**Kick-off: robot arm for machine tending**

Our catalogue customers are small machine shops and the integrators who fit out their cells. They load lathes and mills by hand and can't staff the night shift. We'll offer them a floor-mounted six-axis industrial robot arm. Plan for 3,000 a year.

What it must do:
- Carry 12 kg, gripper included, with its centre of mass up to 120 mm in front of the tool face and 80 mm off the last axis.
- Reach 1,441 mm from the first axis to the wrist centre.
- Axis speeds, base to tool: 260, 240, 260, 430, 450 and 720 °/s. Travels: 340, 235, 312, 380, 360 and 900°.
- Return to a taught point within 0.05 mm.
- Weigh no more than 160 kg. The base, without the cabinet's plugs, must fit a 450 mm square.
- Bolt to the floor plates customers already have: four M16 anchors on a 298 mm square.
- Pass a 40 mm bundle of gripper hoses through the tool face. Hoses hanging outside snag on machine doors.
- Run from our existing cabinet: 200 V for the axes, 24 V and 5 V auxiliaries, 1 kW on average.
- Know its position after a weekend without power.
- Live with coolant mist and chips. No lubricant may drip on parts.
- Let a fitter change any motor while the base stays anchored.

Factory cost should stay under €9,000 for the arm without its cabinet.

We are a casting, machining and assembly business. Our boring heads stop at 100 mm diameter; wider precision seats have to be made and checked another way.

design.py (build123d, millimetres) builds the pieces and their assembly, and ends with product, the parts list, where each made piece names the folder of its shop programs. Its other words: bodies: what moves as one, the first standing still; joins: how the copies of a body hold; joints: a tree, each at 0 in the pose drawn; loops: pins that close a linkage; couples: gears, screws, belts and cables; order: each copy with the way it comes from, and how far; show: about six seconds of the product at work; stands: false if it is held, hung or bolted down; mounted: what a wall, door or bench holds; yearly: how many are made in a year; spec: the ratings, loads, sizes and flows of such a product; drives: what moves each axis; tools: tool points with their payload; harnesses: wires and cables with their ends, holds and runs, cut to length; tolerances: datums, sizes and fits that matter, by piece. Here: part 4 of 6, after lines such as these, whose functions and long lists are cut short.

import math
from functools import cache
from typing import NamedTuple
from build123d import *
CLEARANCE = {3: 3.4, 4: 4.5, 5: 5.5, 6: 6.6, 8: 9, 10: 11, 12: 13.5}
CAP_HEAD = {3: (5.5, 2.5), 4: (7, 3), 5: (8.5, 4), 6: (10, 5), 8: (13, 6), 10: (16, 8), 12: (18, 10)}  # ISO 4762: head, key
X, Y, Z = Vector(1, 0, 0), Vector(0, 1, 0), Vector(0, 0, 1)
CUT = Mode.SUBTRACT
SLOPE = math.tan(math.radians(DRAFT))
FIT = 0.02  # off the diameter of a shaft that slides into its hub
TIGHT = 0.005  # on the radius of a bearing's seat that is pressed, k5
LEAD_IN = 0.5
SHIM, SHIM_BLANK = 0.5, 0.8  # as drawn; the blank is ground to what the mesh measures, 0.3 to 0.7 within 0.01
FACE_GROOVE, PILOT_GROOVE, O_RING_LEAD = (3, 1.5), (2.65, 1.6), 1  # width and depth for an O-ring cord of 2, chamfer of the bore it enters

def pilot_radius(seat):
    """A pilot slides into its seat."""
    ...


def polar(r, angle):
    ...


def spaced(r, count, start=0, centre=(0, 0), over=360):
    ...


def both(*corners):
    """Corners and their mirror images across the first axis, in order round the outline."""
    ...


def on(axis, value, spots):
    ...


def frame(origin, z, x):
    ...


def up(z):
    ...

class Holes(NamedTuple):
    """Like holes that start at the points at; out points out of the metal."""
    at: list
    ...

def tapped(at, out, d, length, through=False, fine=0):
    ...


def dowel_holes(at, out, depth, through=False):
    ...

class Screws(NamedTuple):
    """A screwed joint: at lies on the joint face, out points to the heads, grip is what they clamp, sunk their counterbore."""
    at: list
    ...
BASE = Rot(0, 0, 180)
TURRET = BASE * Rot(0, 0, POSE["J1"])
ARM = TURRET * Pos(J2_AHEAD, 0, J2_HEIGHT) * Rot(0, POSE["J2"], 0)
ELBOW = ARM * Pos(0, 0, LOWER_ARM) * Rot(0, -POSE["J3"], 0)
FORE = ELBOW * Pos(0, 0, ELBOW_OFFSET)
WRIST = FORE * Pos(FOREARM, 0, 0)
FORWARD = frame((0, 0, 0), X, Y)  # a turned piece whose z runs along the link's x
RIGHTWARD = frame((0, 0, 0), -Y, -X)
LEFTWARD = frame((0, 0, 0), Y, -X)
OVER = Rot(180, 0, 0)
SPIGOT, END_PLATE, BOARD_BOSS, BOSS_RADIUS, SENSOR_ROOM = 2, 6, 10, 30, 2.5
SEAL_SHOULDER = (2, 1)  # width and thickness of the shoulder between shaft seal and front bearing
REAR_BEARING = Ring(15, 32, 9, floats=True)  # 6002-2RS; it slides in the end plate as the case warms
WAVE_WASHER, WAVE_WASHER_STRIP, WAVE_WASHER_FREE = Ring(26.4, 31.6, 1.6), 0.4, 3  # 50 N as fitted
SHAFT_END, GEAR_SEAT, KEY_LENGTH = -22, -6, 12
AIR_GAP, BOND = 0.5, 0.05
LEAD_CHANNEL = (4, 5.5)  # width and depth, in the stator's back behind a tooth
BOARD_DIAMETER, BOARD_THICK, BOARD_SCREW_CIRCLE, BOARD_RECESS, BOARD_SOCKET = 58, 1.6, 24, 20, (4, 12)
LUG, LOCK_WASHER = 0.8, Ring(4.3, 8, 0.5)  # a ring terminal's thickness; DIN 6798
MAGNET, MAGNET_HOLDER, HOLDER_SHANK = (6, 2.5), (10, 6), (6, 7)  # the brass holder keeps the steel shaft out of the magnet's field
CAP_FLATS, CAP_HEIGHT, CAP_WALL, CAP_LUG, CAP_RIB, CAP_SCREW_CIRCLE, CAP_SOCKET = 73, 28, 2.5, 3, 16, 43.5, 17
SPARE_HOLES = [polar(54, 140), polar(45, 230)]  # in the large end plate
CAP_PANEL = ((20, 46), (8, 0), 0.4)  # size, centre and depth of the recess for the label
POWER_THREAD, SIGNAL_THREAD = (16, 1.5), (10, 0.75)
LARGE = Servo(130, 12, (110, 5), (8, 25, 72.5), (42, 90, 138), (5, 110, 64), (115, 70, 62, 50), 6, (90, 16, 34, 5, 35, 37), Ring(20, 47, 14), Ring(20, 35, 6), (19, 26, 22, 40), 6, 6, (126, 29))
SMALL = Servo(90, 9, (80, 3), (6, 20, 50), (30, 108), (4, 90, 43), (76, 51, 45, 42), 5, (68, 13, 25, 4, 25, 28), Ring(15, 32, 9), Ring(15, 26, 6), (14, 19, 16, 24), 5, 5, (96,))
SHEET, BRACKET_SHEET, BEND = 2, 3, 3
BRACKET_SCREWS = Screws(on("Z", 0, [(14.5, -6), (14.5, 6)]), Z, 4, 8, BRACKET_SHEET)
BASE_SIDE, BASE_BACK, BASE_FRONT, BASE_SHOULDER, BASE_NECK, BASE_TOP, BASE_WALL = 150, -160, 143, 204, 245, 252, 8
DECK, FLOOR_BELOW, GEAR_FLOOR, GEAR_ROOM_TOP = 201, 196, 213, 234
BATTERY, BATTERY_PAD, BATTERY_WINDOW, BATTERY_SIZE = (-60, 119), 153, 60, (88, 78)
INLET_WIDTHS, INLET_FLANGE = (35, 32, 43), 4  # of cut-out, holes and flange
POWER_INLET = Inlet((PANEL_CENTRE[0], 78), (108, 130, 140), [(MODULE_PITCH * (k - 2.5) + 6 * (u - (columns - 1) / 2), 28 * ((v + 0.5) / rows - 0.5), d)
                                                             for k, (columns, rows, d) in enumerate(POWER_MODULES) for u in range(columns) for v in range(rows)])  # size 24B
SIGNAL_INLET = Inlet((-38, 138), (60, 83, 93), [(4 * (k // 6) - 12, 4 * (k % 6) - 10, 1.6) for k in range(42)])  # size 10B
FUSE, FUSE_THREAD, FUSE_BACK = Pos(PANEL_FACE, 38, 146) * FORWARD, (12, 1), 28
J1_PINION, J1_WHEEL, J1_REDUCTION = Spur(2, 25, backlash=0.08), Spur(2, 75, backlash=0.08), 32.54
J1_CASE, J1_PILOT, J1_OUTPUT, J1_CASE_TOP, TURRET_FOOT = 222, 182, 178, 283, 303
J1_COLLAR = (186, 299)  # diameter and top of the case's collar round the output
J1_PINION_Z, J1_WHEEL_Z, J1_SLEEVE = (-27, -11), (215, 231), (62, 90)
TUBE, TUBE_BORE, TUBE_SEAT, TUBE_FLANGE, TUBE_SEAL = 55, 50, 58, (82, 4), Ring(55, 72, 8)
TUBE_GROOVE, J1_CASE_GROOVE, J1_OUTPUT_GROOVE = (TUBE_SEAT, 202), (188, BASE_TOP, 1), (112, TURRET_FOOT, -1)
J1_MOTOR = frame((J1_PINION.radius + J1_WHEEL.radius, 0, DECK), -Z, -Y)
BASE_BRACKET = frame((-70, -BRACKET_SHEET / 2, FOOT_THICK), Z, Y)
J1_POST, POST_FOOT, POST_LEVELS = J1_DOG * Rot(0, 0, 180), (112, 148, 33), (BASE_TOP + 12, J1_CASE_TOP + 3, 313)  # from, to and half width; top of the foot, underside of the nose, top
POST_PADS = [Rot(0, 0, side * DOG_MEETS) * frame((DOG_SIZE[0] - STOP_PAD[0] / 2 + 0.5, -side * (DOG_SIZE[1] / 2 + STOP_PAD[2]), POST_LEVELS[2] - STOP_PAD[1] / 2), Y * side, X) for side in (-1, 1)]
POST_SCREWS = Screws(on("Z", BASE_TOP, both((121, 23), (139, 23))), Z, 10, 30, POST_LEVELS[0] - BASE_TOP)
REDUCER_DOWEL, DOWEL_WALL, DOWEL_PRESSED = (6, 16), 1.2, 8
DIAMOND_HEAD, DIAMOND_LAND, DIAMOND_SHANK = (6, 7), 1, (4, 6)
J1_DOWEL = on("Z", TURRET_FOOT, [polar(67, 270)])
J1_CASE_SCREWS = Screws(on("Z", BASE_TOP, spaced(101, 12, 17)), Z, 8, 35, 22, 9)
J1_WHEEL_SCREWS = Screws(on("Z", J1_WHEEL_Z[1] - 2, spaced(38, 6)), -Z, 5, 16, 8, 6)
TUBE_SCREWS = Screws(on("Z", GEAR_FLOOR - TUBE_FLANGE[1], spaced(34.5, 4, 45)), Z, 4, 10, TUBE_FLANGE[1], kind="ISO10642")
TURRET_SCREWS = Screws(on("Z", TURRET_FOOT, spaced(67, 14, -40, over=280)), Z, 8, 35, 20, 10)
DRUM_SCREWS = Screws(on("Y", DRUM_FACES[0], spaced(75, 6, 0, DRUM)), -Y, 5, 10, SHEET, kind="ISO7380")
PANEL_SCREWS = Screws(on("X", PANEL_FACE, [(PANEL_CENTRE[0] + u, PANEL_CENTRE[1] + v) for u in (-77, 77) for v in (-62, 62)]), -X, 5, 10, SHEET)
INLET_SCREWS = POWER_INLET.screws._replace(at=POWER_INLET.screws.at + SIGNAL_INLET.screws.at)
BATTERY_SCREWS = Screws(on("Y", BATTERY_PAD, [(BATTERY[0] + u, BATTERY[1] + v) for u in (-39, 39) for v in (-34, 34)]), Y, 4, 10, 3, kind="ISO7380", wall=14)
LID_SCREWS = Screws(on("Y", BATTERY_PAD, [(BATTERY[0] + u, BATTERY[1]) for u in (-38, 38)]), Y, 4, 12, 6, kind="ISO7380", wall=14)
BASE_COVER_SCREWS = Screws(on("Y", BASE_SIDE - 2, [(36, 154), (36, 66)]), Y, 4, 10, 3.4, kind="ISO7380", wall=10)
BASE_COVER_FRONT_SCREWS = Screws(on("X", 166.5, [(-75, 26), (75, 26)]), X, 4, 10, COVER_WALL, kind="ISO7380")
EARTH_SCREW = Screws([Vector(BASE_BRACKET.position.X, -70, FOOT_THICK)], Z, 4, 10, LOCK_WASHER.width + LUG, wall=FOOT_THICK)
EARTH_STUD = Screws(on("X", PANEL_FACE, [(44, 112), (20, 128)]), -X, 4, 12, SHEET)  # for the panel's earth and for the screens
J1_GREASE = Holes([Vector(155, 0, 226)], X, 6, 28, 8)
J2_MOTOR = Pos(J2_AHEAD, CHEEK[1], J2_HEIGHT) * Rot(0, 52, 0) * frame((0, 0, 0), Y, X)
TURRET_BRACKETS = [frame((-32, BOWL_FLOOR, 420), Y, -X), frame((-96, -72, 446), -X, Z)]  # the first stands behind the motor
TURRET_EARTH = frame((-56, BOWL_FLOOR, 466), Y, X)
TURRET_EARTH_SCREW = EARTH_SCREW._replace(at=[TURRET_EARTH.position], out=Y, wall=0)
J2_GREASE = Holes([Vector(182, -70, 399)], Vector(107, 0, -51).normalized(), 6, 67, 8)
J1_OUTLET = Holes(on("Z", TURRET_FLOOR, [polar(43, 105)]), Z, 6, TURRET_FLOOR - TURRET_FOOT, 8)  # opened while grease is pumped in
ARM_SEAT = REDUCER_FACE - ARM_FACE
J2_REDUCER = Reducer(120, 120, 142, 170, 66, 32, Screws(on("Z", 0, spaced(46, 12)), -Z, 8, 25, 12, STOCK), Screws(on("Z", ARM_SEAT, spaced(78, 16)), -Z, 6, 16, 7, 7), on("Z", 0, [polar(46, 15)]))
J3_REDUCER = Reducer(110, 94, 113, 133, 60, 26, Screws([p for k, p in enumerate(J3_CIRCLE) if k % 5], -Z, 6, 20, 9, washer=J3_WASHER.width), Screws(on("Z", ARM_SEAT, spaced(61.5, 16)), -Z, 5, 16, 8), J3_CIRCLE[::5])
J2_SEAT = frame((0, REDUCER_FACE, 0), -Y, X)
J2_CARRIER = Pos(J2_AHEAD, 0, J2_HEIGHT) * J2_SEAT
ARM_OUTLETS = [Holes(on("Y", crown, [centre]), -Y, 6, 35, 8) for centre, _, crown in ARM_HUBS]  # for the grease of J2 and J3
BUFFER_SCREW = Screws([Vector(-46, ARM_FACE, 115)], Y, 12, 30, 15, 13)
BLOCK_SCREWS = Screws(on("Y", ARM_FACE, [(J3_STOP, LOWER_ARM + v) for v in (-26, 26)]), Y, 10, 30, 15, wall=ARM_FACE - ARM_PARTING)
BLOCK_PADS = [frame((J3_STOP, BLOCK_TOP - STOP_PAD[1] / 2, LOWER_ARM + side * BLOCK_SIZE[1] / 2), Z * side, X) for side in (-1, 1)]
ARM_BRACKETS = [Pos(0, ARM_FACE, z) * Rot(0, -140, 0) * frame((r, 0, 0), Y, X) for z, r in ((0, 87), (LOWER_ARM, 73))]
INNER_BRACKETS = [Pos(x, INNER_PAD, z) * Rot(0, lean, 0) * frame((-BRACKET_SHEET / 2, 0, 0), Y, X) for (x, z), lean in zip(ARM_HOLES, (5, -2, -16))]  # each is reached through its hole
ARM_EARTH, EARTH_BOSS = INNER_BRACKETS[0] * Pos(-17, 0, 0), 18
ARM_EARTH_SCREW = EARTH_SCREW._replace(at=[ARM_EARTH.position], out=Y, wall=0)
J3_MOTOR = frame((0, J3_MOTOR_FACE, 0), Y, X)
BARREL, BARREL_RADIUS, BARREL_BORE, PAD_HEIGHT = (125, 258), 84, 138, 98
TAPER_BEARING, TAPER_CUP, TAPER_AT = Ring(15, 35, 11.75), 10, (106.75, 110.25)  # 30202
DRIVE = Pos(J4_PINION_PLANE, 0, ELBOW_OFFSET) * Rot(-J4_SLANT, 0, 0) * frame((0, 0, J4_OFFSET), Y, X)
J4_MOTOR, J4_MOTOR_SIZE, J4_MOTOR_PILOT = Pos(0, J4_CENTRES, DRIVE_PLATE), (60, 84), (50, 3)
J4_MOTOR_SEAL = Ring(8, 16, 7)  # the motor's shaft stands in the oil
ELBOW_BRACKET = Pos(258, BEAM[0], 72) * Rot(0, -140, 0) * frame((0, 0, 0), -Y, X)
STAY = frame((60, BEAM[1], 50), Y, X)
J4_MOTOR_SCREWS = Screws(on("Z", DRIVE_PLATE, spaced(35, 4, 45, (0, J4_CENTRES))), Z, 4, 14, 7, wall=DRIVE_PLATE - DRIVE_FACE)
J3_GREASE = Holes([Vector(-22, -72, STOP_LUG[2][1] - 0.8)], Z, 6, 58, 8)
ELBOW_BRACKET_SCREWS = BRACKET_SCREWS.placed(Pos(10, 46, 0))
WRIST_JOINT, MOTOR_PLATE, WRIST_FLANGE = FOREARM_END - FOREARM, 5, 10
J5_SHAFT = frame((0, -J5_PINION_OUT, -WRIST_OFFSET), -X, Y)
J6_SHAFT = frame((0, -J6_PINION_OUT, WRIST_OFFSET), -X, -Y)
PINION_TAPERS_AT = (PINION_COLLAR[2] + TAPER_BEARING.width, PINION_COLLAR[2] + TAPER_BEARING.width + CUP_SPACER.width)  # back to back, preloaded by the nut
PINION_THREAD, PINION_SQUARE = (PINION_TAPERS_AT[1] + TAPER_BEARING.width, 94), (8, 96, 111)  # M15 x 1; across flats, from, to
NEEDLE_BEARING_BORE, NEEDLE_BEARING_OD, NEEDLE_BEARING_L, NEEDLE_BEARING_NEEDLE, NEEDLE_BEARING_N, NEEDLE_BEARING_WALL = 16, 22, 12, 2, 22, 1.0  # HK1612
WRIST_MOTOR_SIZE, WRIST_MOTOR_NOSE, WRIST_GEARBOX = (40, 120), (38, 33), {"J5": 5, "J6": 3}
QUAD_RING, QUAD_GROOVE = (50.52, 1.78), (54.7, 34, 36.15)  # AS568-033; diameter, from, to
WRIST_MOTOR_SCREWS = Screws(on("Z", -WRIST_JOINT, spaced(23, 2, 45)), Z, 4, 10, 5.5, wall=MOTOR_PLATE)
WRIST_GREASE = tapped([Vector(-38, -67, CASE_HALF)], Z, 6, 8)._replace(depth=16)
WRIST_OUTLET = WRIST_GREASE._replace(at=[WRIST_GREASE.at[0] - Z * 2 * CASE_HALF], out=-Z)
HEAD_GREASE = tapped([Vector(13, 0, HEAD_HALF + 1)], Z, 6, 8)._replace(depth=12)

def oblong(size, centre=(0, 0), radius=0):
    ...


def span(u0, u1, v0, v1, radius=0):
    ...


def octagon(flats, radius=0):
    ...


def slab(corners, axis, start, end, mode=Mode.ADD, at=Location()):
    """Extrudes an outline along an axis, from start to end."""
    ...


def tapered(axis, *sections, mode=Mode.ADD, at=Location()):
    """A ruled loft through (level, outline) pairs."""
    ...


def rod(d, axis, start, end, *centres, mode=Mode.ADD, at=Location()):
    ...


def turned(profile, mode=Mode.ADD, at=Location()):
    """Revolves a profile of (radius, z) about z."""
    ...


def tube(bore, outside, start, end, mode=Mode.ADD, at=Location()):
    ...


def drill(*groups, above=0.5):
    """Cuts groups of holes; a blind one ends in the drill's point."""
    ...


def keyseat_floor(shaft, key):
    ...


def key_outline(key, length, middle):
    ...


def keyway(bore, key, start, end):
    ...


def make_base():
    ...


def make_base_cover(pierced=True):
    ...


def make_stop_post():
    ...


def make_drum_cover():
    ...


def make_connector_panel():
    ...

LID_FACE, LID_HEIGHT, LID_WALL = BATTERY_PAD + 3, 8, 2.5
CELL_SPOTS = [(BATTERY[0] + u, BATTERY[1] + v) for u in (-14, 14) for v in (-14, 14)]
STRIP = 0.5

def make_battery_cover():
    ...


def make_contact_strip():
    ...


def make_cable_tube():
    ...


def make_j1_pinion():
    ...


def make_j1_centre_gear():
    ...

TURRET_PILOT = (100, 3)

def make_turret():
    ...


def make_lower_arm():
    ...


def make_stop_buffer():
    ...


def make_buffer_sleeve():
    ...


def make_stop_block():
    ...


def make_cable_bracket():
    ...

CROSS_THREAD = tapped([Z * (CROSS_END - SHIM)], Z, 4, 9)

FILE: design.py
# ---------------------------------------------------------------- servos

def servo_barrel(servo, start, end, below=0, above=0):
    """An eight-sided section of the motor's body, with draft from its middle."""
    middle = (start + end) / 2
    tapered("Z", *((z, octagon(servo.square - 2 * abs(z - middle) * SLOPE, 4)) for z in (start - below, middle, end + above)))


def flange_outline(servo, inset=0):
    half, corner = servo.square / 2 - inset, servo.square / 18
    return both((half, half - corner, 3), (half - corner, half, 3), (corner - half, half, 3), (-half, half - corner, 3))


def flange_bore(servo):
    top, room, seal, nose = servo.seams[0], servo.stator[0] / 2, servo.seal.outside / 2, -servo.pilot[1]
    return [(servo.spigot / 2, top + 1), (servo.spigot / 2, top - SPIGOT - 0.2), (room, top - SPIGOT - 0.2), (room, servo.brake[1]), (servo.bearing.outside / 2, servo.brake[1], LEAD_IN),
            (servo.bearing.outside / 2, servo.front_bearing), (seal - SEAL_SHOULDER[0], servo.front_bearing), (seal - SEAL_SHOULDER[0], servo.seal_floor),
            (seal, servo.seal_floor), (seal, nose + LEAD_IN), (seal + LEAD_IN, nose)]


def face_groove(servo):
    return servo.pilot[0] + FACE_GROOVE[0] + 1


def motor_flange(servo):
    with BuildPart() as flange:
        tapered("Z", (0, flange_outline(servo, 0.2)), (servo.plate, flange_outline(servo)))
        tapered("Z", (servo.plate, octagon(servo.square - 0.2, 4)), (servo.seams[0], octagon(servo.square - 1.2, 4)))
        turned([(0, 0), (pilot_radius(servo.pilot[0]), 0), (pilot_radius(servo.pilot[0]), -servo.pilot[1], LEAD_IN), (0, -servo.pilot[1])])
        turned([(0, servo.seams[0] + 1), *flange_bore(servo), (0, -servo.pilot[1])], CUT)
        groove_face(face_groove(servo), 0, 1)
        drill(servo.mounting.clear, servo.tie_bolts.tapped, servo.brake_screws.tapped, *(servo.socket_hole("brake") for _ in servo.sockets[1:]))
    return flange.part


def case_bore(servo, k):
    start, end = servo.seams[k:k + 2]
    seat = (servo.stator[0] + BOND) / 2
    shoulder = [(seat, servo.stator[2]), (seat - 2.5, servo.stator[2]), (seat - 2.5, start - SPIGOT - 1)] if k == 0 else [(seat, start - SPIGOT - 1)]
    return [(servo.spigot / 2, end + 1), (servo.spigot / 2, end - SPIGOT - 0.2), (seat, end - SPIGOT - 0.2, LEAD_IN), *shoulder]


def case_holes(servo, k):
    start, end = servo.seams[k:k + 2]
    return [Holes([Vector(p.X, p.Y, end) for p in servo.tie_bolts.at], Z, CLEARANCE[servo.ties[0]], end - start, through=True), *[servo.socket_hole("power"), servo.earth_hole] * (end == servo.seams[-1])]


def spigot(servo, z):
    turned([(0, z), (pilot_radius(servo.spigot), z), (pilot_radius(servo.spigot), z - SPIGOT, 0.3), (0, z - SPIGOT)])


def motor_case(servo, k):
    with BuildPart() as case:
        servo_barrel(servo, *servo.seams[k:k + 2])
        spigot(servo, servo.seams[k])
        bore = case_bore(servo, k)
        turned([(0, bore[0][1]), *bore, (0, bore[-1][1])], CUT)
        drill(*case_holes(servo, k))
    return case.part


def end_plate_bore(servo):
    seat, floor = REAR_BEARING.outside / 2, servo.rear_bearing + REAR_BEARING.width + WAVE_WASHER.width
    return [(seat, servo.rear_bearing - 1), (seat, floor), (seat - 3, floor),
            (seat - 3, servo.back + BOARD_BOSS - SENSOR_ROOM), (BOARD_RECESS, servo.back + BOARD_BOSS - SENSOR_ROOM), (BOARD_RECESS, servo.back + BOARD_BOSS + 1)]


def spare_holes(servo):
    return [tapped(on("Z", servo.back, SPARE_HOLES), Z, 4, 4)] * (servo is LARGE)


def motor_end_plate(servo):
    with BuildPart() as plate:
        tapered("Z", (servo.seams[-1], octagon(servo.square - 0.8, 4)), (servo.back, octagon(servo.square - 1.2, 4)))
        spigot(servo, servo.seams[-1])
        rod(2 * BOSS_RADIUS, "Z", servo.back, servo.back + BOARD_BOSS)
        bore = end_plate_bore(servo)
        turned([(0, bore[0][1]), *bore, (0, bore[-1][1])], CUT)
        drill(servo.tie_bolts.clear, servo.cap_screws.tapped, servo.board_screws.tapped, *spare_holes(servo))
    return plate.part

def shaft_profile(servo):
    out, brake, _, rotor = (d / 2 for d in servo.shaft)
    front, rear, stack = servo.bearing.bore / 2 + TIGHT, REAR_BEARING.bore / 2 + TIGHT, servo.stator[2] + servo.stator[3]
    return [(0, SHAFT_END), (out - FIT / 2, SHAFT_END, LEAD_IN), (out - FIT / 2, GEAR_SEAT), (front, GEAR_SEAT), (front, servo.brake[1]), (brake, servo.brake[1]), (brake, servo.stator[2] - 2), (rotor - BOND / 2, servo.stator[2] - 2, LEAD_IN),
            (rotor - BOND / 2, stack), (rotor + 2, stack), (rotor + 2, stack + 4, LEAD_IN), (10, stack + 4), (10, servo.rear_bearing), (rear, servo.rear_bearing), (rear, servo.shaft_top, LEAD_IN), (0, servo.shaft_top)]


BRAKE_HUB = 12
KEY_MIDDLE = (SHAFT_END + GEAR_SEAT) / 2


def motor_shaft(servo):
    with BuildPart() as shaft:
        turned(shaft_profile(servo))
        slab(span(servo.shaft[2] / 2, 30, -20, 20), "Z", servo.brake[1], servo.brake[1] + BRAKE_HUB + 2, CUT)
        slab(span(-30, -servo.shaft[2] / 2, -20, 20), "Z", servo.brake[1], servo.brake[1] + BRAKE_HUB + 2, CUT)
        slab(key_outline(servo.key, KEY_LENGTH, KEY_MIDDLE), "X", keyseat_floor(servo.shaft[0], servo.key), 20, CUT)
        rod(HOLDER_SHANK[0], "Z", servo.shaft_top - HOLDER_SHANK[1] - 1, servo.shaft_top, mode=CUT)
        drill(servo.shaft_thread)
    return shaft.part


MAGNET_CUP = [(0, -HOLDER_SHANK[1]), ((HOLDER_SHANK[0] - BOND) / 2, -HOLDER_SHANK[1], LEAD_IN), ((HOLDER_SHANK[0] - BOND) / 2, 0), (MAGNET_HOLDER[0] / 2, 0), (MAGNET_HOLDER[0] / 2, MAGNET_HOLDER[1], 0.3), (0, MAGNET_HOLDER[1])]
MAGNET_POCKET = (MAGNET[0] + 2 * BOND, MAGNET_HOLDER[1] - MAGNET[1])  # diameter, floor


def make_magnet_holder():
    with BuildPart() as holder:
        turned(MAGNET_CUP)
        rod(MAGNET_POCKET[0], "Z", MAGNET_POCKET[1], MAGNET_HOLDER[1], mode=CUT)
    return holder.part


def make_large_motor_flange():
    return motor_flange(LARGE)


def make_small_motor_flange():
    return motor_flange(SMALL)


def make_large_stator_case():
    return motor_case(LARGE, 0)


def make_large_terminal_case():
    return motor_case(LARGE, 1)


def make_small_stator_case():
    return motor_case(SMALL, 0)


def make_large_end_plate():
    return motor_end_plate(LARGE)


def make_small_end_plate():
    return motor_end_plate(SMALL)


def make_large_motor_shaft():
    return motor_shaft(LARGE)


def make_small_motor_shaft():
    return motor_shaft(SMALL)


CAP_HOLE = Holes([Vector(CAP_FLATS / 2, 0, CAP_SOCKET)], X, SIGNAL_THREAD[0] + 0.2, CAP_WALL + 1, through=True)


@cache
def encoder_cap_form():
    with BuildPart() as form:
        tapered("Z", (0, octagon(CAP_FLATS + 0.4, 5)), (CAP_HEIGHT - 1.5, octagon(CAP_FLATS - 0.6, 5)), (CAP_HEIGHT, octagon(CAP_FLATS - 3.6, 4)))
        slab(oblong(*CAP_PANEL[:2], 1.5), "Z", CAP_HEIGHT - CAP_PANEL[2], CAP_HEIGHT, CUT)
        for k in range(4):
            tapered("Z", (0, span(30, CAP_SCREW_CIRCLE + 4, -4.5, 4.5, 4)), (CAP_LUG, span(30, CAP_SCREW_CIRCLE + 3.9, -4.4, 4.4, 4)), at=Rot(0, 0, 22.5 + 90 * k))
            for v in (-3.9, 3.9):
                tapered("Z", (0, span(30, CAP_SCREW_CIRCLE + 2, v - 0.9, v + 0.9)), (CAP_RIB, span(30, CAP_FLATS / 2 + 2.5, v - 0.6, v + 0.6)), at=Rot(0, 0, 22.5 + 90 * k))
    return form.part


def make_encoder_cap(pierced=True):
    with BuildPart() as room:
        tapered("Z", (0, octagon(CAP_FLATS + 0.8 - 2 * CAP_WALL, 3)), (CAP_HEIGHT - CAP_WALL, octagon(CAP_FLATS - 2 * CAP_WALL, 3)))
        fillet(room.faces().sort_by(Axis.Z)[-1].edges(), CAP_WALL / 2)
    with BuildPart() as cap:
        add(encoder_cap_form())
        add(room.part, mode=CUT)
        drill(LARGE.cap_screws.clear.seen_from(Pos(0, 0, LARGE.back)), *[CAP_HOLE] * pierced)
    return cap.part


def make_encoder_board():
    with BuildPart() as board:
        rod(BOARD_DIAMETER, "Z", 0, BOARD_THICK)
        rod(3.2, "Z", 0, BOARD_THICK, *((p.X, p.Y) for p in LARGE.board_screws.at), mode=CUT)
    return board.part


# ---------------------------------------------------------------- bought parts

@cache
def make_screw(kind, d, length):
    head, key = CAP_HEAD[d]
    top = {"ISO4762": [(d / 2, 0), (head / 2, 0), (head / 2, d, 0.1 * d), (0, d)], "ISO7380": [(d / 2, 0), (0.95 * d, 0), (0.95 * d, 0.1 * d), (0.75 * d, 0.38 * d), (0.4 * d, 0.55 * d), (0, 0.55 * d)],
           "ISO10642": [(d / 2, -0.62 * d), (1.12 * d, 0), (0, 0)]}[kind]
    with BuildPart() as screw:
        turned([(0, -length), (d / 2, -length, 0.1 * d), *top])
        slab(spaced((key if kind == "ISO4762" else 0.62 * d) / math.sqrt(3), 6), "Z", top[-1][1] - 0.4 * d, top[-1][1], CUT)
    return screw.part


def screws(joint, *places):
    return [place * seat * make_screw(joint.kind, joint.d, joint.length) for place in places for seat in joint.seats]


def revolved(profile, *holes):
    with BuildPart() as part:
        turned(profile)
        drill(*holes)
    return part.part


@cache
def make_ring(bore, outside, width):
    return revolved([(bore / 2, 0), (outside / 2, 0), (outside / 2, width), (bore / 2, width)])


def race(bearing, clearance):
    r, w = bearing.bore / 2 + (0.2 if bearing.rollers else 0.16) * (bearing.outside - bearing.bore) + clearance, bearing.width
    rollers, balls = [(r, 0.25 * w), (r + 0.12 * (bearing.outside - bearing.bore), w / 2), (r, 0.75 * w)], [(r, 0.42 * w), (r - 0.6, w / 2), (r, 0.58 * w)]
    return [(r, 0), *rollers * bearing.rollers, *balls * bearing.floats, (r, w)]


@cache
def make_inner_ring(bearing):
    return revolved([(bearing.bore / 2, bearing.width, 0.3), (bearing.bore / 2, 0, 0.3), *race(bearing, 0)])


@cache
def make_outer_ring(bearing):
    return revolved([(bearing.outside / 2, bearing.width, 0.3), (bearing.outside / 2, 0, 0.3), *race(bearing, 0.04)])


def make_taper_cup():
    return revolved([(TAPER_BEARING.outside / 2, 0, 0.6), (TAPER_BEARING.outside / 2, TAPER_CUP), (15.9, TAPER_CUP), (13.55, 0)])


def make_taper_cone():
    return revolved([(TAPER_BEARING.bore / 2, 0.75), (13.68, 0.75), (15.85, TAPER_CUP), (12, TAPER_CUP + 0.5), (12, TAPER_BEARING.width), (TAPER_BEARING.bore / 2, TAPER_BEARING.width, 0.6)])


@cache
def make_lip_seal(seal):
    """Its open side looks to +z."""
    r, out, w = seal.bore / 2, seal.outside / 2, seal.width
    return revolved([(out, 0, 0.3), (out, w, 0.3), (out - 1, w), (out - 1, 1.2), (r + 1.8, 1.2), (r + 1.8, 0.8 * w), (r, 0.8 * w), (r, 0.6 * w), (r + 0.6, 0)])


@cache
def make_o_ring(middle):
    with BuildPart() as ring:
        Torus(middle / 2, 1)
    return ring.part


def groove_face(middle, z, into):
    """Cuts an O-ring's groove in an end face."""
    tube(middle - FACE_GROOVE[0], middle + FACE_GROOVE[0], z, z + into * FACE_GROOVE[1], CUT)


def groove_pilot(seat, z):
    tube(seat - 2 * PILOT_GROOVE[1], seat + 1, z, z + PILOT_GROOVE[0], CUT)


def face_o_ring(middle, z, into):
    return Pos(0, 0, z + into * FACE_GROOVE[1] / 2) * make_o_ring(middle)


def pilot_o_ring(seat, z):
    return Pos(0, 0, z + PILOT_GROOVE[0] / 2) * make_o_ring(seat - PILOT_GROOVE[1])


@cache
def make_wave_washer():
    rise = (WAVE_WASHER.width - WAVE_WASHER_STRIP) / 2
    inner, outer = (Edge.make_spline([Vector(*polar(d / 2, a), rise + polar(rise, 3 * a)[0]) for a in range(0, 360, 10)], periodic=True) for d in WAVE_WASHER[:2])
    with BuildPart() as washer:
        extrude(Face.make_surface_from_curves(inner, outer), WAVE_WASHER_STRIP, Z)
    return washer.part


@cache
def make_key(size, length):
    with BuildPart() as key:
        slab(key_outline(size, length, 0), "X", 0, size)
    return key.part


def lead_channel(servo, start, end):
    """The small motor's brake leads pass its stator here."""
    slab(oblong((LEAD_CHANNEL[0], 2 * LEAD_CHANNEL[1]), (0, -servo.stator[0] / 2)), "Z", start, end, CUT)


def stator_slots(servo, mode):
    outside, bore, start, length = servo.stator
    rod((outside - bore) / 4, "Z", start, start + length, *spaced((outside + bore) / 4 - 2, 12, 15), mode=mode)


@cache
def make_stator(servo):
    outside, bore, start, length = servo.stator
    with BuildPart() as stator:
        turned([(bore / 2, start), (outside / 2, start, LEAD_IN), (outside / 2, start + length, LEAD_IN), (bore / 2, start + length)])
        lead_channel(servo, start, start + length)
        stator_slots(servo, CUT)
    return stator.part


@cache
def make_winding(servo):
    outside, bore, start, length = servo.stator
    with BuildPart() as winding:
        stator_slots(servo, Mode.ADD)
        for z, rise in ((start, -servo.end_turns), (start + length, servo.end_turns)):
            turned([(bore / 2 + 1.5, z), (outside / 2 - 6, z), (outside / 2 - 6, z + rise, 2), (bore / 2 + 1.5, z + rise, 2)])
    return winding.part


@cache
def make_rotor(servo):
    _, bore, start, length = servo.stator
    return revolved([(servo.shaft[3] / 2, start), (bore / 2 - AIR_GAP, start), (bore / 2 - AIR_GAP, start + length), (servo.shaft[3] / 2, start + length, LEAD_IN)])


@cache
def make_brake_body(servo):
    d, start, length = servo.brake[:3]
    bore, disc = servo.bearing.outside / 2 - 3, servo.brake[5] - 4
    return revolved([(bore, start), (d / 2, start), (d / 2, start + length, 1), (bore, start + length), (bore, start + 9), (disc, start + 9), (disc, start + 4), (bore, start + 4)], servo.brake_screws.clear)


@cache
def make_brake_disc(servo):
    start = servo.brake[1]
    with BuildPart() as hole:
        rod(servo.shaft[1] + BOND, "Z", start, start + BRAKE_HUB + 1)
        slab(oblong((servo.shaft[2] + BOND, 60)), "Z", start, start + BRAKE_HUB + 1, Mode.INTERSECT)
    with BuildPart() as disc:
        rod(servo.bearing.outside - 8, "Z", start + 1, start + BRAKE_HUB + 1)
        rod(2 * servo.brake[5] - 10, "Z", start + 4.1, start + 8.9)
        add(hole.part, mode=CUT)
    return disc.part


POWER_COUPLING, SIGNAL_COUPLING = 23, 12  # M23 x 1 and M12 x 1 circular connectors
SOCKET_BACK = 9
PLUG_SIZE = {POWER_COUPLING: (28, 40, 32), SIGNAL_COUPLING: (15, 24, 24)}  # diameter, height of the elbow, its reach


@cache
def make_socket(thread, coupling):
    return revolved([(0, -SOCKET_BACK), (4, -SOCKET_BACK), (4, -6.5), (thread / 2, -6.5), (thread / 2, 0), (coupling / 2 + 1, 0), (coupling / 2 + 1, 3), (coupling / 2, 3), (coupling / 2, 13, LEAD_IN), (0, 13)])


@cache
def make_plug(coupling):
    d, height, reach = PLUG_SIZE[coupling]
    with BuildPart() as plug:
        slab(spaced(d / 2 + 0.4, 12), "Z", 4, 16)
        turned([(0, 16), (0.44 * d, 16), (0.44 * d, height + 0.44 * d, 0.2 * d), (0, height + 0.44 * d)])
        turned([(0, 0), (0.38 * d, 0), (0.38 * d, reach - 10), (0.43 * d, reach - 10), (0.43 * d, reach - 3), (0.3 * d, reach), (0, reach)], at=Pos(0, 0, height) * FORWARD)
        rod(coupling, "Z", 4, 13, mode=CUT)
    return plug.part


def carrier_edge(reducer, clearance):
    r = pilot_radius(reducer.carrier) + clearance
    return [(r, 4), (r, 14), (r + 4, 18), (r + 4, 28), (r, 32), (r, 40 + clearance)]


def make_reducer_carrier(reducer):
    bore = reducer.sleeve / 2 + 1
    with BuildPart() as carrier:
        turned([(bore, 0), (pilot_radius(reducer.carrier), 0, LEAD_IN), *carrier_edge(reducer, 0), (bore, 40)])
        groove_face(*reducer.carrier_groove)
        drill(reducer.carrier_screws.tapped, dowel_holes(reducer.dowels, -Z, DOWEL_PRESSED + 0.5))
    return carrier.part


def make_reducer_case(reducer):
    r, face = pilot_radius(reducer.case), ARM_SEAT - reducer.case_screws.grip - reducer.case_screws.sunk
    with BuildPart() as case:
        turned([*carrier_edge(reducer, 0.05), (10.5, 40.05), (10.5, reducer.length), (r, reducer.length, 1), (r, ARM_SEAT), (reducer.flange / 2, ARM_SEAT), (reducer.flange / 2, face, LEAD_IN), (r, face), (r, 4, 1)])
        groove_pilot(*reducer.case_groove)
        drill(reducer.case_screws.clear)
    return case.part


def draw_bolt(servo):
    return Screws([Z * SHAFT_END], -Z, servo.draw_bolt, 30, 20)


def make_input_gear(reducer, servo):
    with BuildPart() as gear:
        turned([(servo.shaft[0] / 2, GEAR_SEAT), (reducer.sleeve / 2, GEAR_SEAT, LEAD_IN), (reducer.sleeve / 2, -30), (10, -36), (10, -78, 1), (5.5, -78), (5.5, SHAFT_END - 20),
                (CLEARANCE[servo.draw_bolt] / 2, SHAFT_END - 20), (CLEARANCE[servo.draw_bolt] / 2, SHAFT_END), (servo.shaft[0] / 2, SHAFT_END)])
        keyway(servo.shaft[0], servo.key, SHAFT_END, GEAR_SEAT)
    return gear.part


def j1_race(r, z, clearance):
    return [(r + clearance, z), (r + clearance + 4, z + 4), (r + clearance + 4, z + 10), (r + clearance, z + 14)]


def make_j1_reducer_case():
    r, pilot = 76, pilot_radius(J1_PILOT)
    with BuildPart() as case:
        turned([(r + 0.05, GEAR_ROOM_TOP + 2), *j1_race(r, 256, 0.05), (r + 0.05, J1_CASE_TOP), (J1_CASE / 2, J1_CASE_TOP, 1), (J1_CASE / 2, BASE_TOP), (pilot, BASE_TOP), (pilot, GEAR_ROOM_TOP + 2, 1)])
        groove_face(*J1_CASE_GROOVE)
        turned([(J1_OUTPUT / 2 + 0.5, J1_CASE_TOP), (J1_COLLAR[0] / 2, J1_CASE_TOP), (J1_COLLAR[0] / 2, J1_COLLAR[1], 1), (J1_OUTPUT / 2 + 0.5, J1_COLLAR[1])])
        drill(J1_CASE_SCREWS.clear)
    return case.part


def make_j1_reducer_output():
    r, sleeve, pilot, top = 76, J1_SLEEVE[1] / 2, pilot_radius(TURRET_PILOT[0]), TURRET_FOOT + TURRET_PILOT[1]
    with BuildPart() as output:
        turned([(r, GEAR_ROOM_TOP), *j1_race(r, 256, 0), (r, J1_CASE_TOP + 1.5), (J1_OUTPUT / 2, J1_CASE_TOP + 1.5), (J1_OUTPUT / 2, TURRET_FOOT, 1), (pilot, TURRET_FOOT), (pilot, top, LEAD_IN), (TUBE / 2 + 1, top),
                (TUBE / 2 + 1, 281), (sleeve + 0.05, 281), *j1_race(sleeve, 250, 0.05)[::-1], (sleeve + 0.05, GEAR_ROOM_TOP)])
        groove_face(*J1_OUTPUT_GROOVE)
        drill(TURRET_SCREWS.tapped, dowel_holes(J1_DOWEL, Z, DOWEL_PRESSED + 0.5))
    return output.part


def make_j1_reducer_input():
    r, foot = J1_SLEEVE[1] / 2, J1_WHEEL_Z[1] - 2
    return revolved([(J1_SLEEVE[0] / 2, foot), (r - FIT / 2, foot, LEAD_IN), *j1_race(r, 250, -FIT / 2), (r - FIT / 2, 280), (J1_SLEEVE[0] / 2, 280)], J1_WHEEL_SCREWS.tapped)


def small_servo_body(size, mounting):
    """The square body of a bought servo; z runs from the flange's face to the back."""
    square, length = size
    slab(oblong((square, square), radius=4), "Z", 0, length)
    for p in mounting.at:
        slab(oblong((13, 13), (p.X + math.copysign(2.3, p.X), p.Y + math.copysign(2.3, p.Y)), 4), "Z", mounting.grip, length, CUT)
    drill(mounting.clear)


def j4_rotor_body(clearance):
    r, top = J4_MOTOR_SIZE[0] / 5 + clearance, J4_MOTOR_SIZE[1] - 20 + clearance
    return [(4 - FIT / 2 + clearance, 10 - clearance), (r, 10 - clearance), (r, top), (0, top)]


J4_KEY = (2, 10, -13)
J4_PINION_SCREW = Screws([Z * -21.5], -Z, 3, 8, 1)
J1_PINION_SCREW = Screws([Z * SHAFT_END], -Z, 6, 12, 2.1, kind="ISO7380")
CROSS_SCREW = Screws(CROSS_THREAD.at, Z, 4, 8, 1 + SHIM)
J4_MOTOR_THREAD = tapped(J4_PINION_SCREW.at, -Z, 3, 8)


def make_j4_motor():
    with BuildPart() as motor:
        small_servo_body(J4_MOTOR_SIZE, J4_MOTOR_SCREWS.placed(J4_MOTOR.inverse()))
        rod(2 * pilot_radius(J4_MOTOR_PILOT[0]), "Z", -J4_MOTOR_PILOT[1], 0)
        room = j4_rotor_body(0.05)
        turned([(0, -5), (room[0][0], -5), *room], CUT)
        rod(J4_MOTOR_SEAL.outside, "Z", -J4_MOTOR_PILOT[1], J4_MOTOR_SEAL.width - J4_MOTOR_PILOT[1], mode=CUT)
        turned([(28, 66), (50, 66), (50, J4_MOTOR_SIZE[1]), (23, J4_MOTOR_SIZE[1]), (28, J4_MOTOR_SIZE[1] - 5)], CUT)
        slab(span(-42, -29, -19, 10, 2), "Z", 54, 66)
    return motor.part


def make_j4_motor_rotor():
    with BuildPart() as rotor:
        turned([(0, -21.5), (4 - FIT / 2, -21.5, 0.3), *j4_rotor_body(0)])
        rod(11, "Z", -4, -3.2)
        slab(key_outline(*J4_KEY), "X", keyseat_floor(8, J4_KEY[0]), 5, CUT)
        drill(J4_MOTOR_THREAD)
    return rotor.part


def gearbox_output(clearance):
    """The planet carrier floats, so it centres itself on the pinion that it drives."""
    nose = -WRIST_MOTOR_NOSE[1]
    return [(0, nose), (8 + clearance, nose), (8 + clearance, nose + 8 - clearance), (15 + clearance, nose + 8 - clearance), (15 + clearance, clearance - 6), (0, clearance - 6)]


def gear_motor():
    """A bought servo with its brake and encoder, and a planetary stage in its nose."""
    with BuildPart() as case:
        r = pilot_radius(WRIST_MOTOR_NOSE[0])
        turned([(0, 0), (r, 0), (r, -WRIST_MOTOR_NOSE[1], 1), (0, -WRIST_MOTOR_NOSE[1])])
        small_servo_body(WRIST_MOTOR_SIZE, WRIST_MOTOR_SCREWS.placed(Pos(0, 0, WRIST_JOINT)))
        turned(gearbox_output(0.1), CUT)
    return case.part


def gear_motor_output():
    with BuildPart() as output:
        turned(gearbox_output(0))
        slab(oblong((PINION_SQUARE[0],) * 2), "Z", -WRIST_MOTOR_NOSE[1], PINION_SQUARE[2] + WRIST_JOINT + 1, CUT)
    return output.part


def make_j5_motor():
    return gear_motor()


def make_j6_motor():
    return gear_motor()


def make_j5_motor_output():
    return gear_motor_output()


def make_j6_motor_output():
    return gear_motor_output()


def make_inlet(kind):
    """Housing and insert of a heavy-duty connector; x = 0 is the panel's inner face."""
    collar = (kind.lengths[2] - 20, INLET_WIDTHS[2])
    with BuildPart() as inlet:
        slab(oblong(kind.size(2), radius=5), "X", -SHEET - INLET_FLANGE, -SHEET)
        slab(oblong(collar, radius=5), "X", -SHEET - 28, -SHEET)
        slab(oblong([s - 1 for s in kind.size(0)], radius=2), "X", -SHEET, 8)
        slab(oblong([s - 7 for s in collar], radius=2), "X", -SHEET - 28, -SHEET - 14, CUT)
        for d in sorted({pin[2] for pin in kind.pins}):
            rod(d, "X", -SHEET - 23, -SHEET - 14, *(pin[:2] for pin in kind.pins if pin[2] == d))
        drill(kind.screws.clear.seen_from(kind.place))
    return inlet.part


def make_fuse_holder():
    """Its cap unscrews from outside; z = 0 is the panel's inner face."""
    r = FUSE_THREAD[0] / 2
    with BuildPart() as holder:
        turned([(0, -SHEET - 4), (7.5, -SHEET - 4, 1), (7.5, -SHEET), (r, -SHEET), (r, 8), (5, 8), (5, FUSE_BACK), (0, FUSE_BACK)])
        slab(oblong((8, 1.2)), "Z", -SHEET - 4, -SHEET - 2.5, CUT)
    return holder.part


def make_fuse_nut():
    with BuildPart() as nut:
        slab(spaced(14 / math.sqrt(3), 6), "Z", 0, 3)
        rod(FUSE_THREAD[0], "Z", 0, 3, mode=CUT)
    return nut.part


CELL = (26.2, 50)  # IEC LR14
CELL_TOP = LID_FACE + LID_HEIGHT - LID_WALL - STRIP


def make_battery_holder():
    with BuildPart() as holder:
        slab(oblong(BATTERY_SIZE, BATTERY, 5), "Y", BATTERY_PAD, LID_FACE)
        slab(oblong((BATTERY_WINDOW,) * 2, BATTERY, 8), "Y", CELL_TOP - CELL[1] - 5, BATTERY_PAD)
        rod(CELL[0] + 0.4, "Y", CELL_TOP - CELL[1], LID_FACE, *CELL_SPOTS, mode=CUT)
        drill(BATTERY_SCREWS.clear, LID_SCREWS.clear)
    return holder.part


@cache
def make_cell():
    return revolved([(0, 0), (CELL[0] / 2, 0, LEAD_IN), (CELL[0] / 2, CELL[1] - 1.5, LEAD_IN), (3.5, CELL[1] - 1.5), (3.5, CELL[1]), (0, CELL[1])])


@cache
def make_screw_plug(d, length):
    with BuildPart() as plug:
        turned([(0, -length), (d / 2, -length, LEAD_IN), (d / 2, 0), (0, 0)])
        slab(spaced(0.29 * d, 6), "Z", -length / 2, 0, CUT)
    return plug.part


def make_sight_glass():
    with BuildPart() as glass:
        slab(spaced(12, 6), "Z", 0, 6)
        rod(16, "Z", -8, 0)
        rod(12, "Z", 4, 6, mode=CUT)
    return glass.part


NUT = (4, 7, 3.2)  # ISO 4032: thread, across flats, height


@cache
def make_nut():
    d, flats, height = NUT
    with BuildPart() as nut:
        slab(spaced(flats / math.sqrt(3), 6), "Z", 0, height)
        turned([(d / 2, 0), (flats / 2 + 0.55, 0, 0.5), (flats / 2 + 0.55, height, 0.5), (d / 2, height)], Mode.INTERSECT)
    return nut.part


def make_lock_nut():
    with BuildPart() as nut:
        turned([(7.5, 0), (10.5, 0), (12.5, 1), (12.5, 5), (7.5, 5)])
        for k in range(4):
            slab(span(10.5, 14, -2, 2), "Z", 0, 5, CUT, Rot(0, 0, 90 * k))
    return nut.part


def make_quad_ring():
    """It lies on the floor of its groove; the sleeve squeezes it by an eighth."""
    inner, outer, half = QUAD_GROOVE[0] / 2 - QUAD_RING[1], QUAD_GROOVE[0] / 2, QUAD_RING[1] / 2
    middle = (inner + outer) / 2
    return revolved(both((outer - 0.25, 0), (outer, 0.4), (outer, half), (middle, half - 0.25), (inner, half), (inner, 0.4), (inner + 0.25, 0)))


def make_needle_bearing_cup():
    with BuildPart() as cup:
        Cylinder(NEEDLE_BEARING_OD / 2, NEEDLE_BEARING_L)
        fillet(cup.edges().filter_by(GeomType.CIRCLE), 0.8 * NEEDLE_BEARING_WALL)  # drawn and rolled over
        Cylinder(NEEDLE_BEARING_OD / 2 - NEEDLE_BEARING_WALL, NEEDLE_BEARING_L - 2 * NEEDLE_BEARING_WALL, mode=Mode.SUBTRACT)
        Cylinder(NEEDLE_BEARING_BORE / 2 + 0.2 * NEEDLE_BEARING_NEEDLE, NEEDLE_BEARING_L, mode=Mode.SUBTRACT)  # the lips keep the cage in
    return Pos(0, 0, NEEDLE_BEARING_L / 2) * cup.part


def make_needle_bearing_needles():
    middle, room = (NEEDLE_BEARING_BORE + NEEDLE_BEARING_NEEDLE) / 2, NEEDLE_BEARING_L - 2 * NEEDLE_BEARING_WALL
    with BuildPart() as needles:
        Cylinder(middle + 0.25 * NEEDLE_BEARING_NEEDLE, room - 0.2)  # the cage
        Cylinder(middle - 0.2 * NEEDLE_BEARING_NEEDLE, room, mode=Mode.SUBTRACT)
        with PolarLocations(middle, NEEDLE_BEARING_N):
            Cylinder(NEEDLE_BEARING_NEEDLE / 2 - 0.01, room - 0.4 * NEEDLE_BEARING_NEEDLE - 0.6)
    return Pos(0, 0, NEEDLE_BEARING_L / 2) * needles.part


@cache
def make_diamond_pin():
    """The head stands on z = 0, with its lands on y."""
    (d, height), (shank, length) = DIAMOND_HEAD, DIAMOND_SHANK
    point = (math.sqrt(d ** 2 - DIAMOND_LAND ** 2) + DIAMOND_LAND * math.sqrt(3)) / 2
    with BuildPart() as pin:
        turned([(0, 0), (d / 2, 0), (d / 2, height, 0.1 * d), (0, height)])
        slab(both((point / math.sqrt(3), 0), (0, point), (-point / math.sqrt(3), 0)), "Z", 0, height, Mode.INTERSECT)
        turned([(0, -length), (shank / 2, -length, 0.1 * shank), (shank / 2, 1), (0, 1)])
    return pin.part


@cache
def make_spring_pin(d, length, wall):
    with BuildPart() as pin:
        turned([(d / 2 - wall, 0), (d / 2, 0, wall / 2), (d / 2, -length, wall / 2), (d / 2 - wall, -length)])
        slab(span(0, d, -0.2, 0.2), "Z", -length, 0, CUT)
    return pin.part


def make_vent_plug():
    with BuildPart() as plug:
        slab(spaced(5.8, 6), "Z", 0, 3)
        turned([(0, -6), (3, -6, LEAD_IN), (3, 3), (4.5, 3), (4.5, 7, 1), (0, 7)])
    return plug.part


def in_hole(holes):
    return Plane(holes.at[0], z_dir=holes.out).location


# ---------------------------------------------------------------- assembly

M1, M2, M3 = BASE * J1_MOTOR, TURRET * J2_MOTOR, ELBOW * J3_MOTOR
SERVOS = [(M1, LARGE), (M2, LARGE), (M3, SMALL)]
CENTRE_GEAR = BASE * Rot(0, 0, 90 / J1_WHEEL.teeth)
ROLL, SLANT = FORE * FORWARD, ELBOW * DRIVE
M4 = SLANT * J4_MOTOR
BEND_AXIS, TOOL_AXIS = WRIST * RIGHTWARD, WRIST * FORWARD
PINIONS = [WRIST * J5_SHAFT, WRIST * J6_SHAFT]
DIAMOND_PINS = [place * frame(p, out, (p.X, p.Y, 0)) for place, (p,), out in ((TURRET, J1_DOWEL, -Z), (TURRET * J2_CARRIER, J2_REDUCER.dowels, Z))]
BRACKETS = [BASE * BASE_BRACKET, *(TURRET * b for b in TURRET_BRACKETS), *(ARM * b for b in ARM_BRACKETS), ELBOW * STAY, *(ARM * b for b in INNER_BRACKETS)]
EARTH_POINTS = {"base": BASE * Pos(EARTH_SCREW.at[0]), "panel": BASE * Pos(EARTH_STUD.at[0]) * FORWARD, "arm": ARM * ARM_EARTH, "screens": BASE * Pos(EARTH_STUD.at[1]) * FORWARD, "turret": TURRET * TURRET_EARTH,
                **{f"J{axis}": m * servo.earth for axis, (m, servo) in enumerate(SERVOS, 1)}}
STOP_PADS = [*(BASE * J1_POST * p for p in POST_PADS), *(ARM * p for p in BLOCK_PADS)]
TAPERS = [place * up(z) * turn for place, levels in ((SLANT, TAPER_AT), *((p, PINION_TAPERS_AT) for p in PINIONS)) for z, turn in zip(levels, (OVER, Location()))]
PLUG_TURNS = [{"brake": 0, "power": 0, "encoder": 0}, {"brake": 60, "power": -60, "encoder": 0}, {"power": 180, "encoder": 180}]
PLUGS = [{kind: place * servo.socket(kind) * Rot(0, 0, turn) for kind, turn in turns.items()} for (place, servo), turns in zip(SERVOS, PLUG_TURNS)]


def copies(piece, *places):
    return [place * piece for place in places]


def over_lug(joint):
    """The joint's last screw also clamps a ring terminal."""
    return joint._replace(at=[*joint.at[:-1], joint.at[-1] + joint.out * LUG])


def key_place(shaft, key, middle):
    return Pos(keyseat_floor(shaft, key), 0, middle)


if __name__ == "__main__":
    assembly = Compound(children=[
        BASE * make_base(),  # Base-1
        BASE * make_base_cover(),  # Base cover-1
        *screws(BASE_COVER_SCREWS, BASE) + screws(BASE_COVER_FRONT_SCREWS, BASE),  # Base cover screw
        BASE * make_drum_cover(),  # Drum cover-1
        *screws(DRUM_SCREWS, BASE),  # Drum screw
        BASE * make_connector_panel(),  # Connector panel-1
        *screws(PANEL_SCREWS, BASE),  # Panel screw
        BASE * SIGNAL_INLET.place * make_inlet(SIGNAL_INLET),  # Inlet-1
        BASE * POWER_INLET.place * make_inlet(POWER_INLET),  # Power inlet-1
        *screws(INLET_SCREWS, BASE),  # Inlet screw
        *[BASE * Pos(p) * FORWARD * make_nut() for p in INLET_SCREWS.at],  # Inlet nut
        BASE * FUSE * make_fuse_holder(),  # Fuse holder-1
        BASE * FUSE * make_fuse_nut(),  # Fuse nut-1
        *screws(EARTH_SCREW, BASE) + screws(ARM_EARTH_SCREW, ARM) + screws(TURRET_EARTH_SCREW, TURRET),  # Earth screw
        *screws(EARTH_STUD, BASE),  # Earth stud
        *copies(make_ring(*LOCK_WASHER[:3]), *EARTH_POINTS.values()),  # Earth washer
        *copies(make_nut(), *(EARTH_POINTS[name] * up(LOCK_WASHER.width + z) for name in ("panel", "screens") for z in (0, NUT[2] + LUG))),  # Earth nut
        BASE * make_battery_holder(),  # Battery holder-1
        *screws(BATTERY_SCREWS, BASE),  # Holder screw
        *[BASE * Pos(x, CELL_TOP - CELL[1] / 2, z) * (LEFTWARD if k in (0, 3) else RIGHTWARD) * up(-CELL[1] / 2) * make_cell() for k, (x, z) in enumerate(CELL_SPOTS)],  # Cell

        BASE * make_battery_cover(),  # Battery cover-1
        *copies(make_contact_strip(), *(BASE * Pos(BATTERY[0], CELL_TOP, z) * LEFTWARD for _, z in CELL_SPOTS[:2])),  # Contact strip
        *screws(LID_SCREWS, BASE),  # Battery cover screw
        BASE * make_cable_tube(),  # Cable tube-1
        BASE * pilot_o_ring(*TUBE_GROOVE),  # Tube O-ring-1
        BASE * face_o_ring(*J1_CASE_GROOVE),  # J1 case O-ring-1
        TURRET * face_o_ring(*J1_OUTPUT_GROOVE),  # J1 output O-ring-1
        *screws(TUBE_SCREWS, BASE),  # Tube screw
        BASE * make_j1_reducer_case(),  # J1 reducer case-1
        TURRET * make_j1_reducer_output(),  # J1 reducer output-1
        CENTRE_GEAR * make_j1_reducer_input(),  # J1 reducer input-1
        *screws(J1_CASE_SCREWS, BASE),  # J1 case screw
        *copies(make_diamond_pin(), *DIAMOND_PINS),  # Diamond pin
        *copies(make_spring_pin(*REDUCER_DOWEL, DOWEL_WALL), *(ELBOW * J2_SEAT * Pos(p) * up(DOWEL_PRESSED) for p in J3_REDUCER.dowels)),  # Reducer dowel
        BASE * J1_POST * make_stop_post(),  # Stop post-1
        *screws(POST_SCREWS, BASE * J1_POST),  # Post screw
        CENTRE_GEAR * make_j1_centre_gear(),  # J1 centre gear-1
        *screws(J1_WHEEL_SCREWS, CENTRE_GEAR),  # Centre gear screw
        M1 * make_j1_pinion(),  # J1 pinion-1
        M1 * up(SHAFT_END - J1_PINION_SCREW.grip) * make_ring(6.4, 24, 1.6),  # J1 pinion washer-1
        *screws(J1_PINION_SCREW, M1),  # J1 pinion screw
        *copies(make_screw_plug(6, 6), BASE * in_hole(J1_GREASE), TURRET * in_hole(J2_GREASE), ELBOW * in_hole(J3_GREASE), WRIST * in_hole(WRIST_GREASE), WRIST * in_hole(HEAD_GREASE)),  # Grease plug
        *copies(make_screw_plug(6, 6), TURRET * in_hole(J1_OUTLET), *(ARM * in_hole(h) for h in ARM_OUTLETS), WRIST * in_hole(WRIST_OUTLET)),  # Outlet plug
        *copies(make_cable_bracket(), *BRACKETS),  # Cable bracket
        *screws(BRACKET_SCREWS, *BRACKETS) + screws(ELBOW_BRACKET_SCREWS, ELBOW * ELBOW_BRACKET),  # Bracket screw

        *copies(make_large_motor_flange(), M1, M2),  # Large motor flange
        *copies(make_large_stator_case(), M1, M2),  # Large stator case
        *copies(make_large_terminal_case(), M1, M2),  # Large terminal case
        *copies(make_large_end_plate(), M1, M2),  # Large end plate
        *copies(make_large_motor_shaft(), M1, M2),  # Large motor shaft
        *copies(make_stator(LARGE), M1, M2),  # Large stator
        *copies(make_winding(LARGE), M1, M2),  # Large winding
        *copies(make_rotor(LARGE), M1, M2),  # Large rotor
        *copies(make_brake_body(LARGE), M1, M2),  # Large brake
        *copies(make_brake_disc(LARGE), M1, M2),  # Large brake disc
        *screws(LARGE.brake_screws, M1, M2),  # Large brake screw
        *[m * up(LARGE.front_bearing) * make_outer_ring(LARGE.bearing) for m in (M1, M2)],  # Large front bearing outer
        *[m * up(LARGE.front_bearing) * make_inner_ring(LARGE.bearing) for m in (M1, M2)],  # Large front bearing inner
        *[m * up(LARGE.seal_floor) * OVER * make_lip_seal(LARGE.seal) for m in (M1, M2)],  # Large shaft seal
        *copies(face_o_ring(face_groove(LARGE), 0, 1), M1, M2),  # Large O-ring
        *[m * key_place(LARGE.shaft[0], LARGE.key, KEY_MIDDLE) * make_key(LARGE.key, KEY_LENGTH) for m in (M1, M2)],  # Large key
        *screws(LARGE.tie_bolts, M1, M2),  # Large tie bolt
        *screws(LARGE.mounting, M1, M2),  # Large motor screw
        M3 * make_small_motor_flange(),  # Small motor flange-1
        M3 * make_small_stator_case(),  # Small stator case-1
        M3 * make_small_end_plate(),  # Small end plate-1
        M3 * make_small_motor_shaft(),  # Small motor shaft-1
        M3 * make_stator(SMALL),  # Small stator-1
        M3 * make_winding(SMALL),  # Small winding-1
        M3 * make_rotor(SMALL),  # Small rotor-1
        M3 * make_brake_body(SMALL),  # Small brake-1
        M3 * make_brake_disc(SMALL),  # Small brake disc-1
        *screws(SMALL.brake_screws, M3),  # Small brake screw
        M3 * up(SMALL.front_bearing) * make_outer_ring(SMALL.bearing),  # Small front bearing outer-1
        M3 * up(SMALL.front_bearing) * make_inner_ring(SMALL.bearing),  # Small front bearing inner-1
        M3 * up(SMALL.seal_floor) * OVER * make_lip_seal(SMALL.seal),  # Small shaft seal-1
        M3 * face_o_ring(face_groove(SMALL), 0, 1),  # Small O-ring-1
        M3 * key_place(SMALL.shaft[0], SMALL.key, KEY_MIDDLE) * make_key(SMALL.key, KEY_LENGTH),  # Small key-1
        *screws(SMALL.tie_bolts, M3),  # Small tie bolt
        *screws(SMALL.mounting, M3),  # Small motor screw
        *[m * up(s.rear_bearing) * make_outer_ring(REAR_BEARING) for m, s in SERVOS],  # Rear bearing outer
        *[m * up(s.rear_bearing) * make_inner_ring(REAR_BEARING) for m, s in SERVOS],  # Rear bearing inner
        *[m * up(s.rear_bearing + REAR_BEARING.width) * make_wave_washer() for m, s in SERVOS],  # Wave washer
        *copies(make_magnet_holder(), *(m * up(s.shaft_top) for m, s in SERVOS)),  # Magnet holder
        *[m * up(s.shaft_top + MAGNET_POCKET[1]) * make_ring(0, *MAGNET) for m, s in SERVOS],  # Encoder magnet
        *copies(make_encoder_board(), *(m * up(s.back + BOARD_BOSS) for m, s in SERVOS)),  # Encoder board
        *[screw for m, s in SERVOS for screw in screws(over_lug(s.board_screws), m)],  # Board screw
        *[screw for m, s in SERVOS for screw in screws(s.earth_screw, m)],  # Motor earth screw
        *copies(make_encoder_cap(), *(m * up(s.back) for m, s in SERVOS)),  # Encoder cap
        *[screw for m, s in SERVOS for screw in screws(s.cap_screws, m)],  # Cap screw
        *[p["power"] * make_socket(POWER_THREAD[0], POWER_COUPLING) for p in PLUGS],  # Power socket
        *[p["power"] * make_plug(POWER_COUPLING) for p in PLUGS],  # Power plug
        *[p["brake"] * make_socket(SIGNAL_THREAD[0], SIGNAL_COUPLING) for p in PLUGS[:2]],  # Brake socket
        *[p["brake"] * make_plug(SIGNAL_COUPLING) for p in PLUGS[:2]],  # Brake plug
        *[p["encoder"] * make_socket(SIGNAL_THREAD[0], SIGNAL_COUPLING) for p in PLUGS],  # Encoder socket
        *[p["encoder"] * up(-CAP_WALL - 2) * make_ring(SIGNAL_THREAD[0], 14, 2) for p in PLUGS],  # Socket nut
        *[p["encoder"] * make_plug(SIGNAL_COUPLING) for p in PLUGS],  # Encoder plug

        TURRET * make_turret(),  # Turret-1
        *screws(TURRET_SCREWS, TURRET),  # Turret screw
        *copies(make_lip_seal(TUBE_SEAL), TURRET * up(TURRET_FOOT + 4 + TUBE_SEAL.width) * OVER, ROLL * up(BARREL[0] - 4)),  # Tube seal
        TURRET * J2_CARRIER * make_reducer_carrier(J2_REDUCER),  # J2 reducer carrier-1
        ARM * J2_SEAT * make_reducer_case(J2_REDUCER),  # J2 reducer case-1
        TURRET * J2_CARRIER * face_o_ring(*J2_REDUCER.carrier_groove),  # J2 carrier O-ring-1
        ARM * J2_SEAT * pilot_o_ring(*J2_REDUCER.case_groove),  # J2 case O-ring-1
        M2 * make_input_gear(J2_REDUCER, LARGE),  # J2 input gear-1
        *screws(draw_bolt(LARGE), M2),  # J2 draw bolt
        *screws(J2_REDUCER.carrier_screws, TURRET * J2_CARRIER),  # J2 carrier screw
        *screws(J2_REDUCER.case_screws, ARM * J2_SEAT),  # J2 case screw
        ARM * make_lower_arm(),  # Lower arm-1
        ARM * Pos(BUFFER_SCREW.at[0]) * LEFTWARD * make_stop_buffer(),  # Stop buffer-1
        *screws(BUFFER_SCREW, ARM),  # Buffer screw
        ARM * Pos(BUFFER_SCREW.at[0]) * LEFTWARD * make_buffer_sleeve(),  # Buffer sleeve-1
        ARM * make_stop_block(),  # Stop block-1
        *screws(BLOCK_SCREWS, ARM),  # Block screw
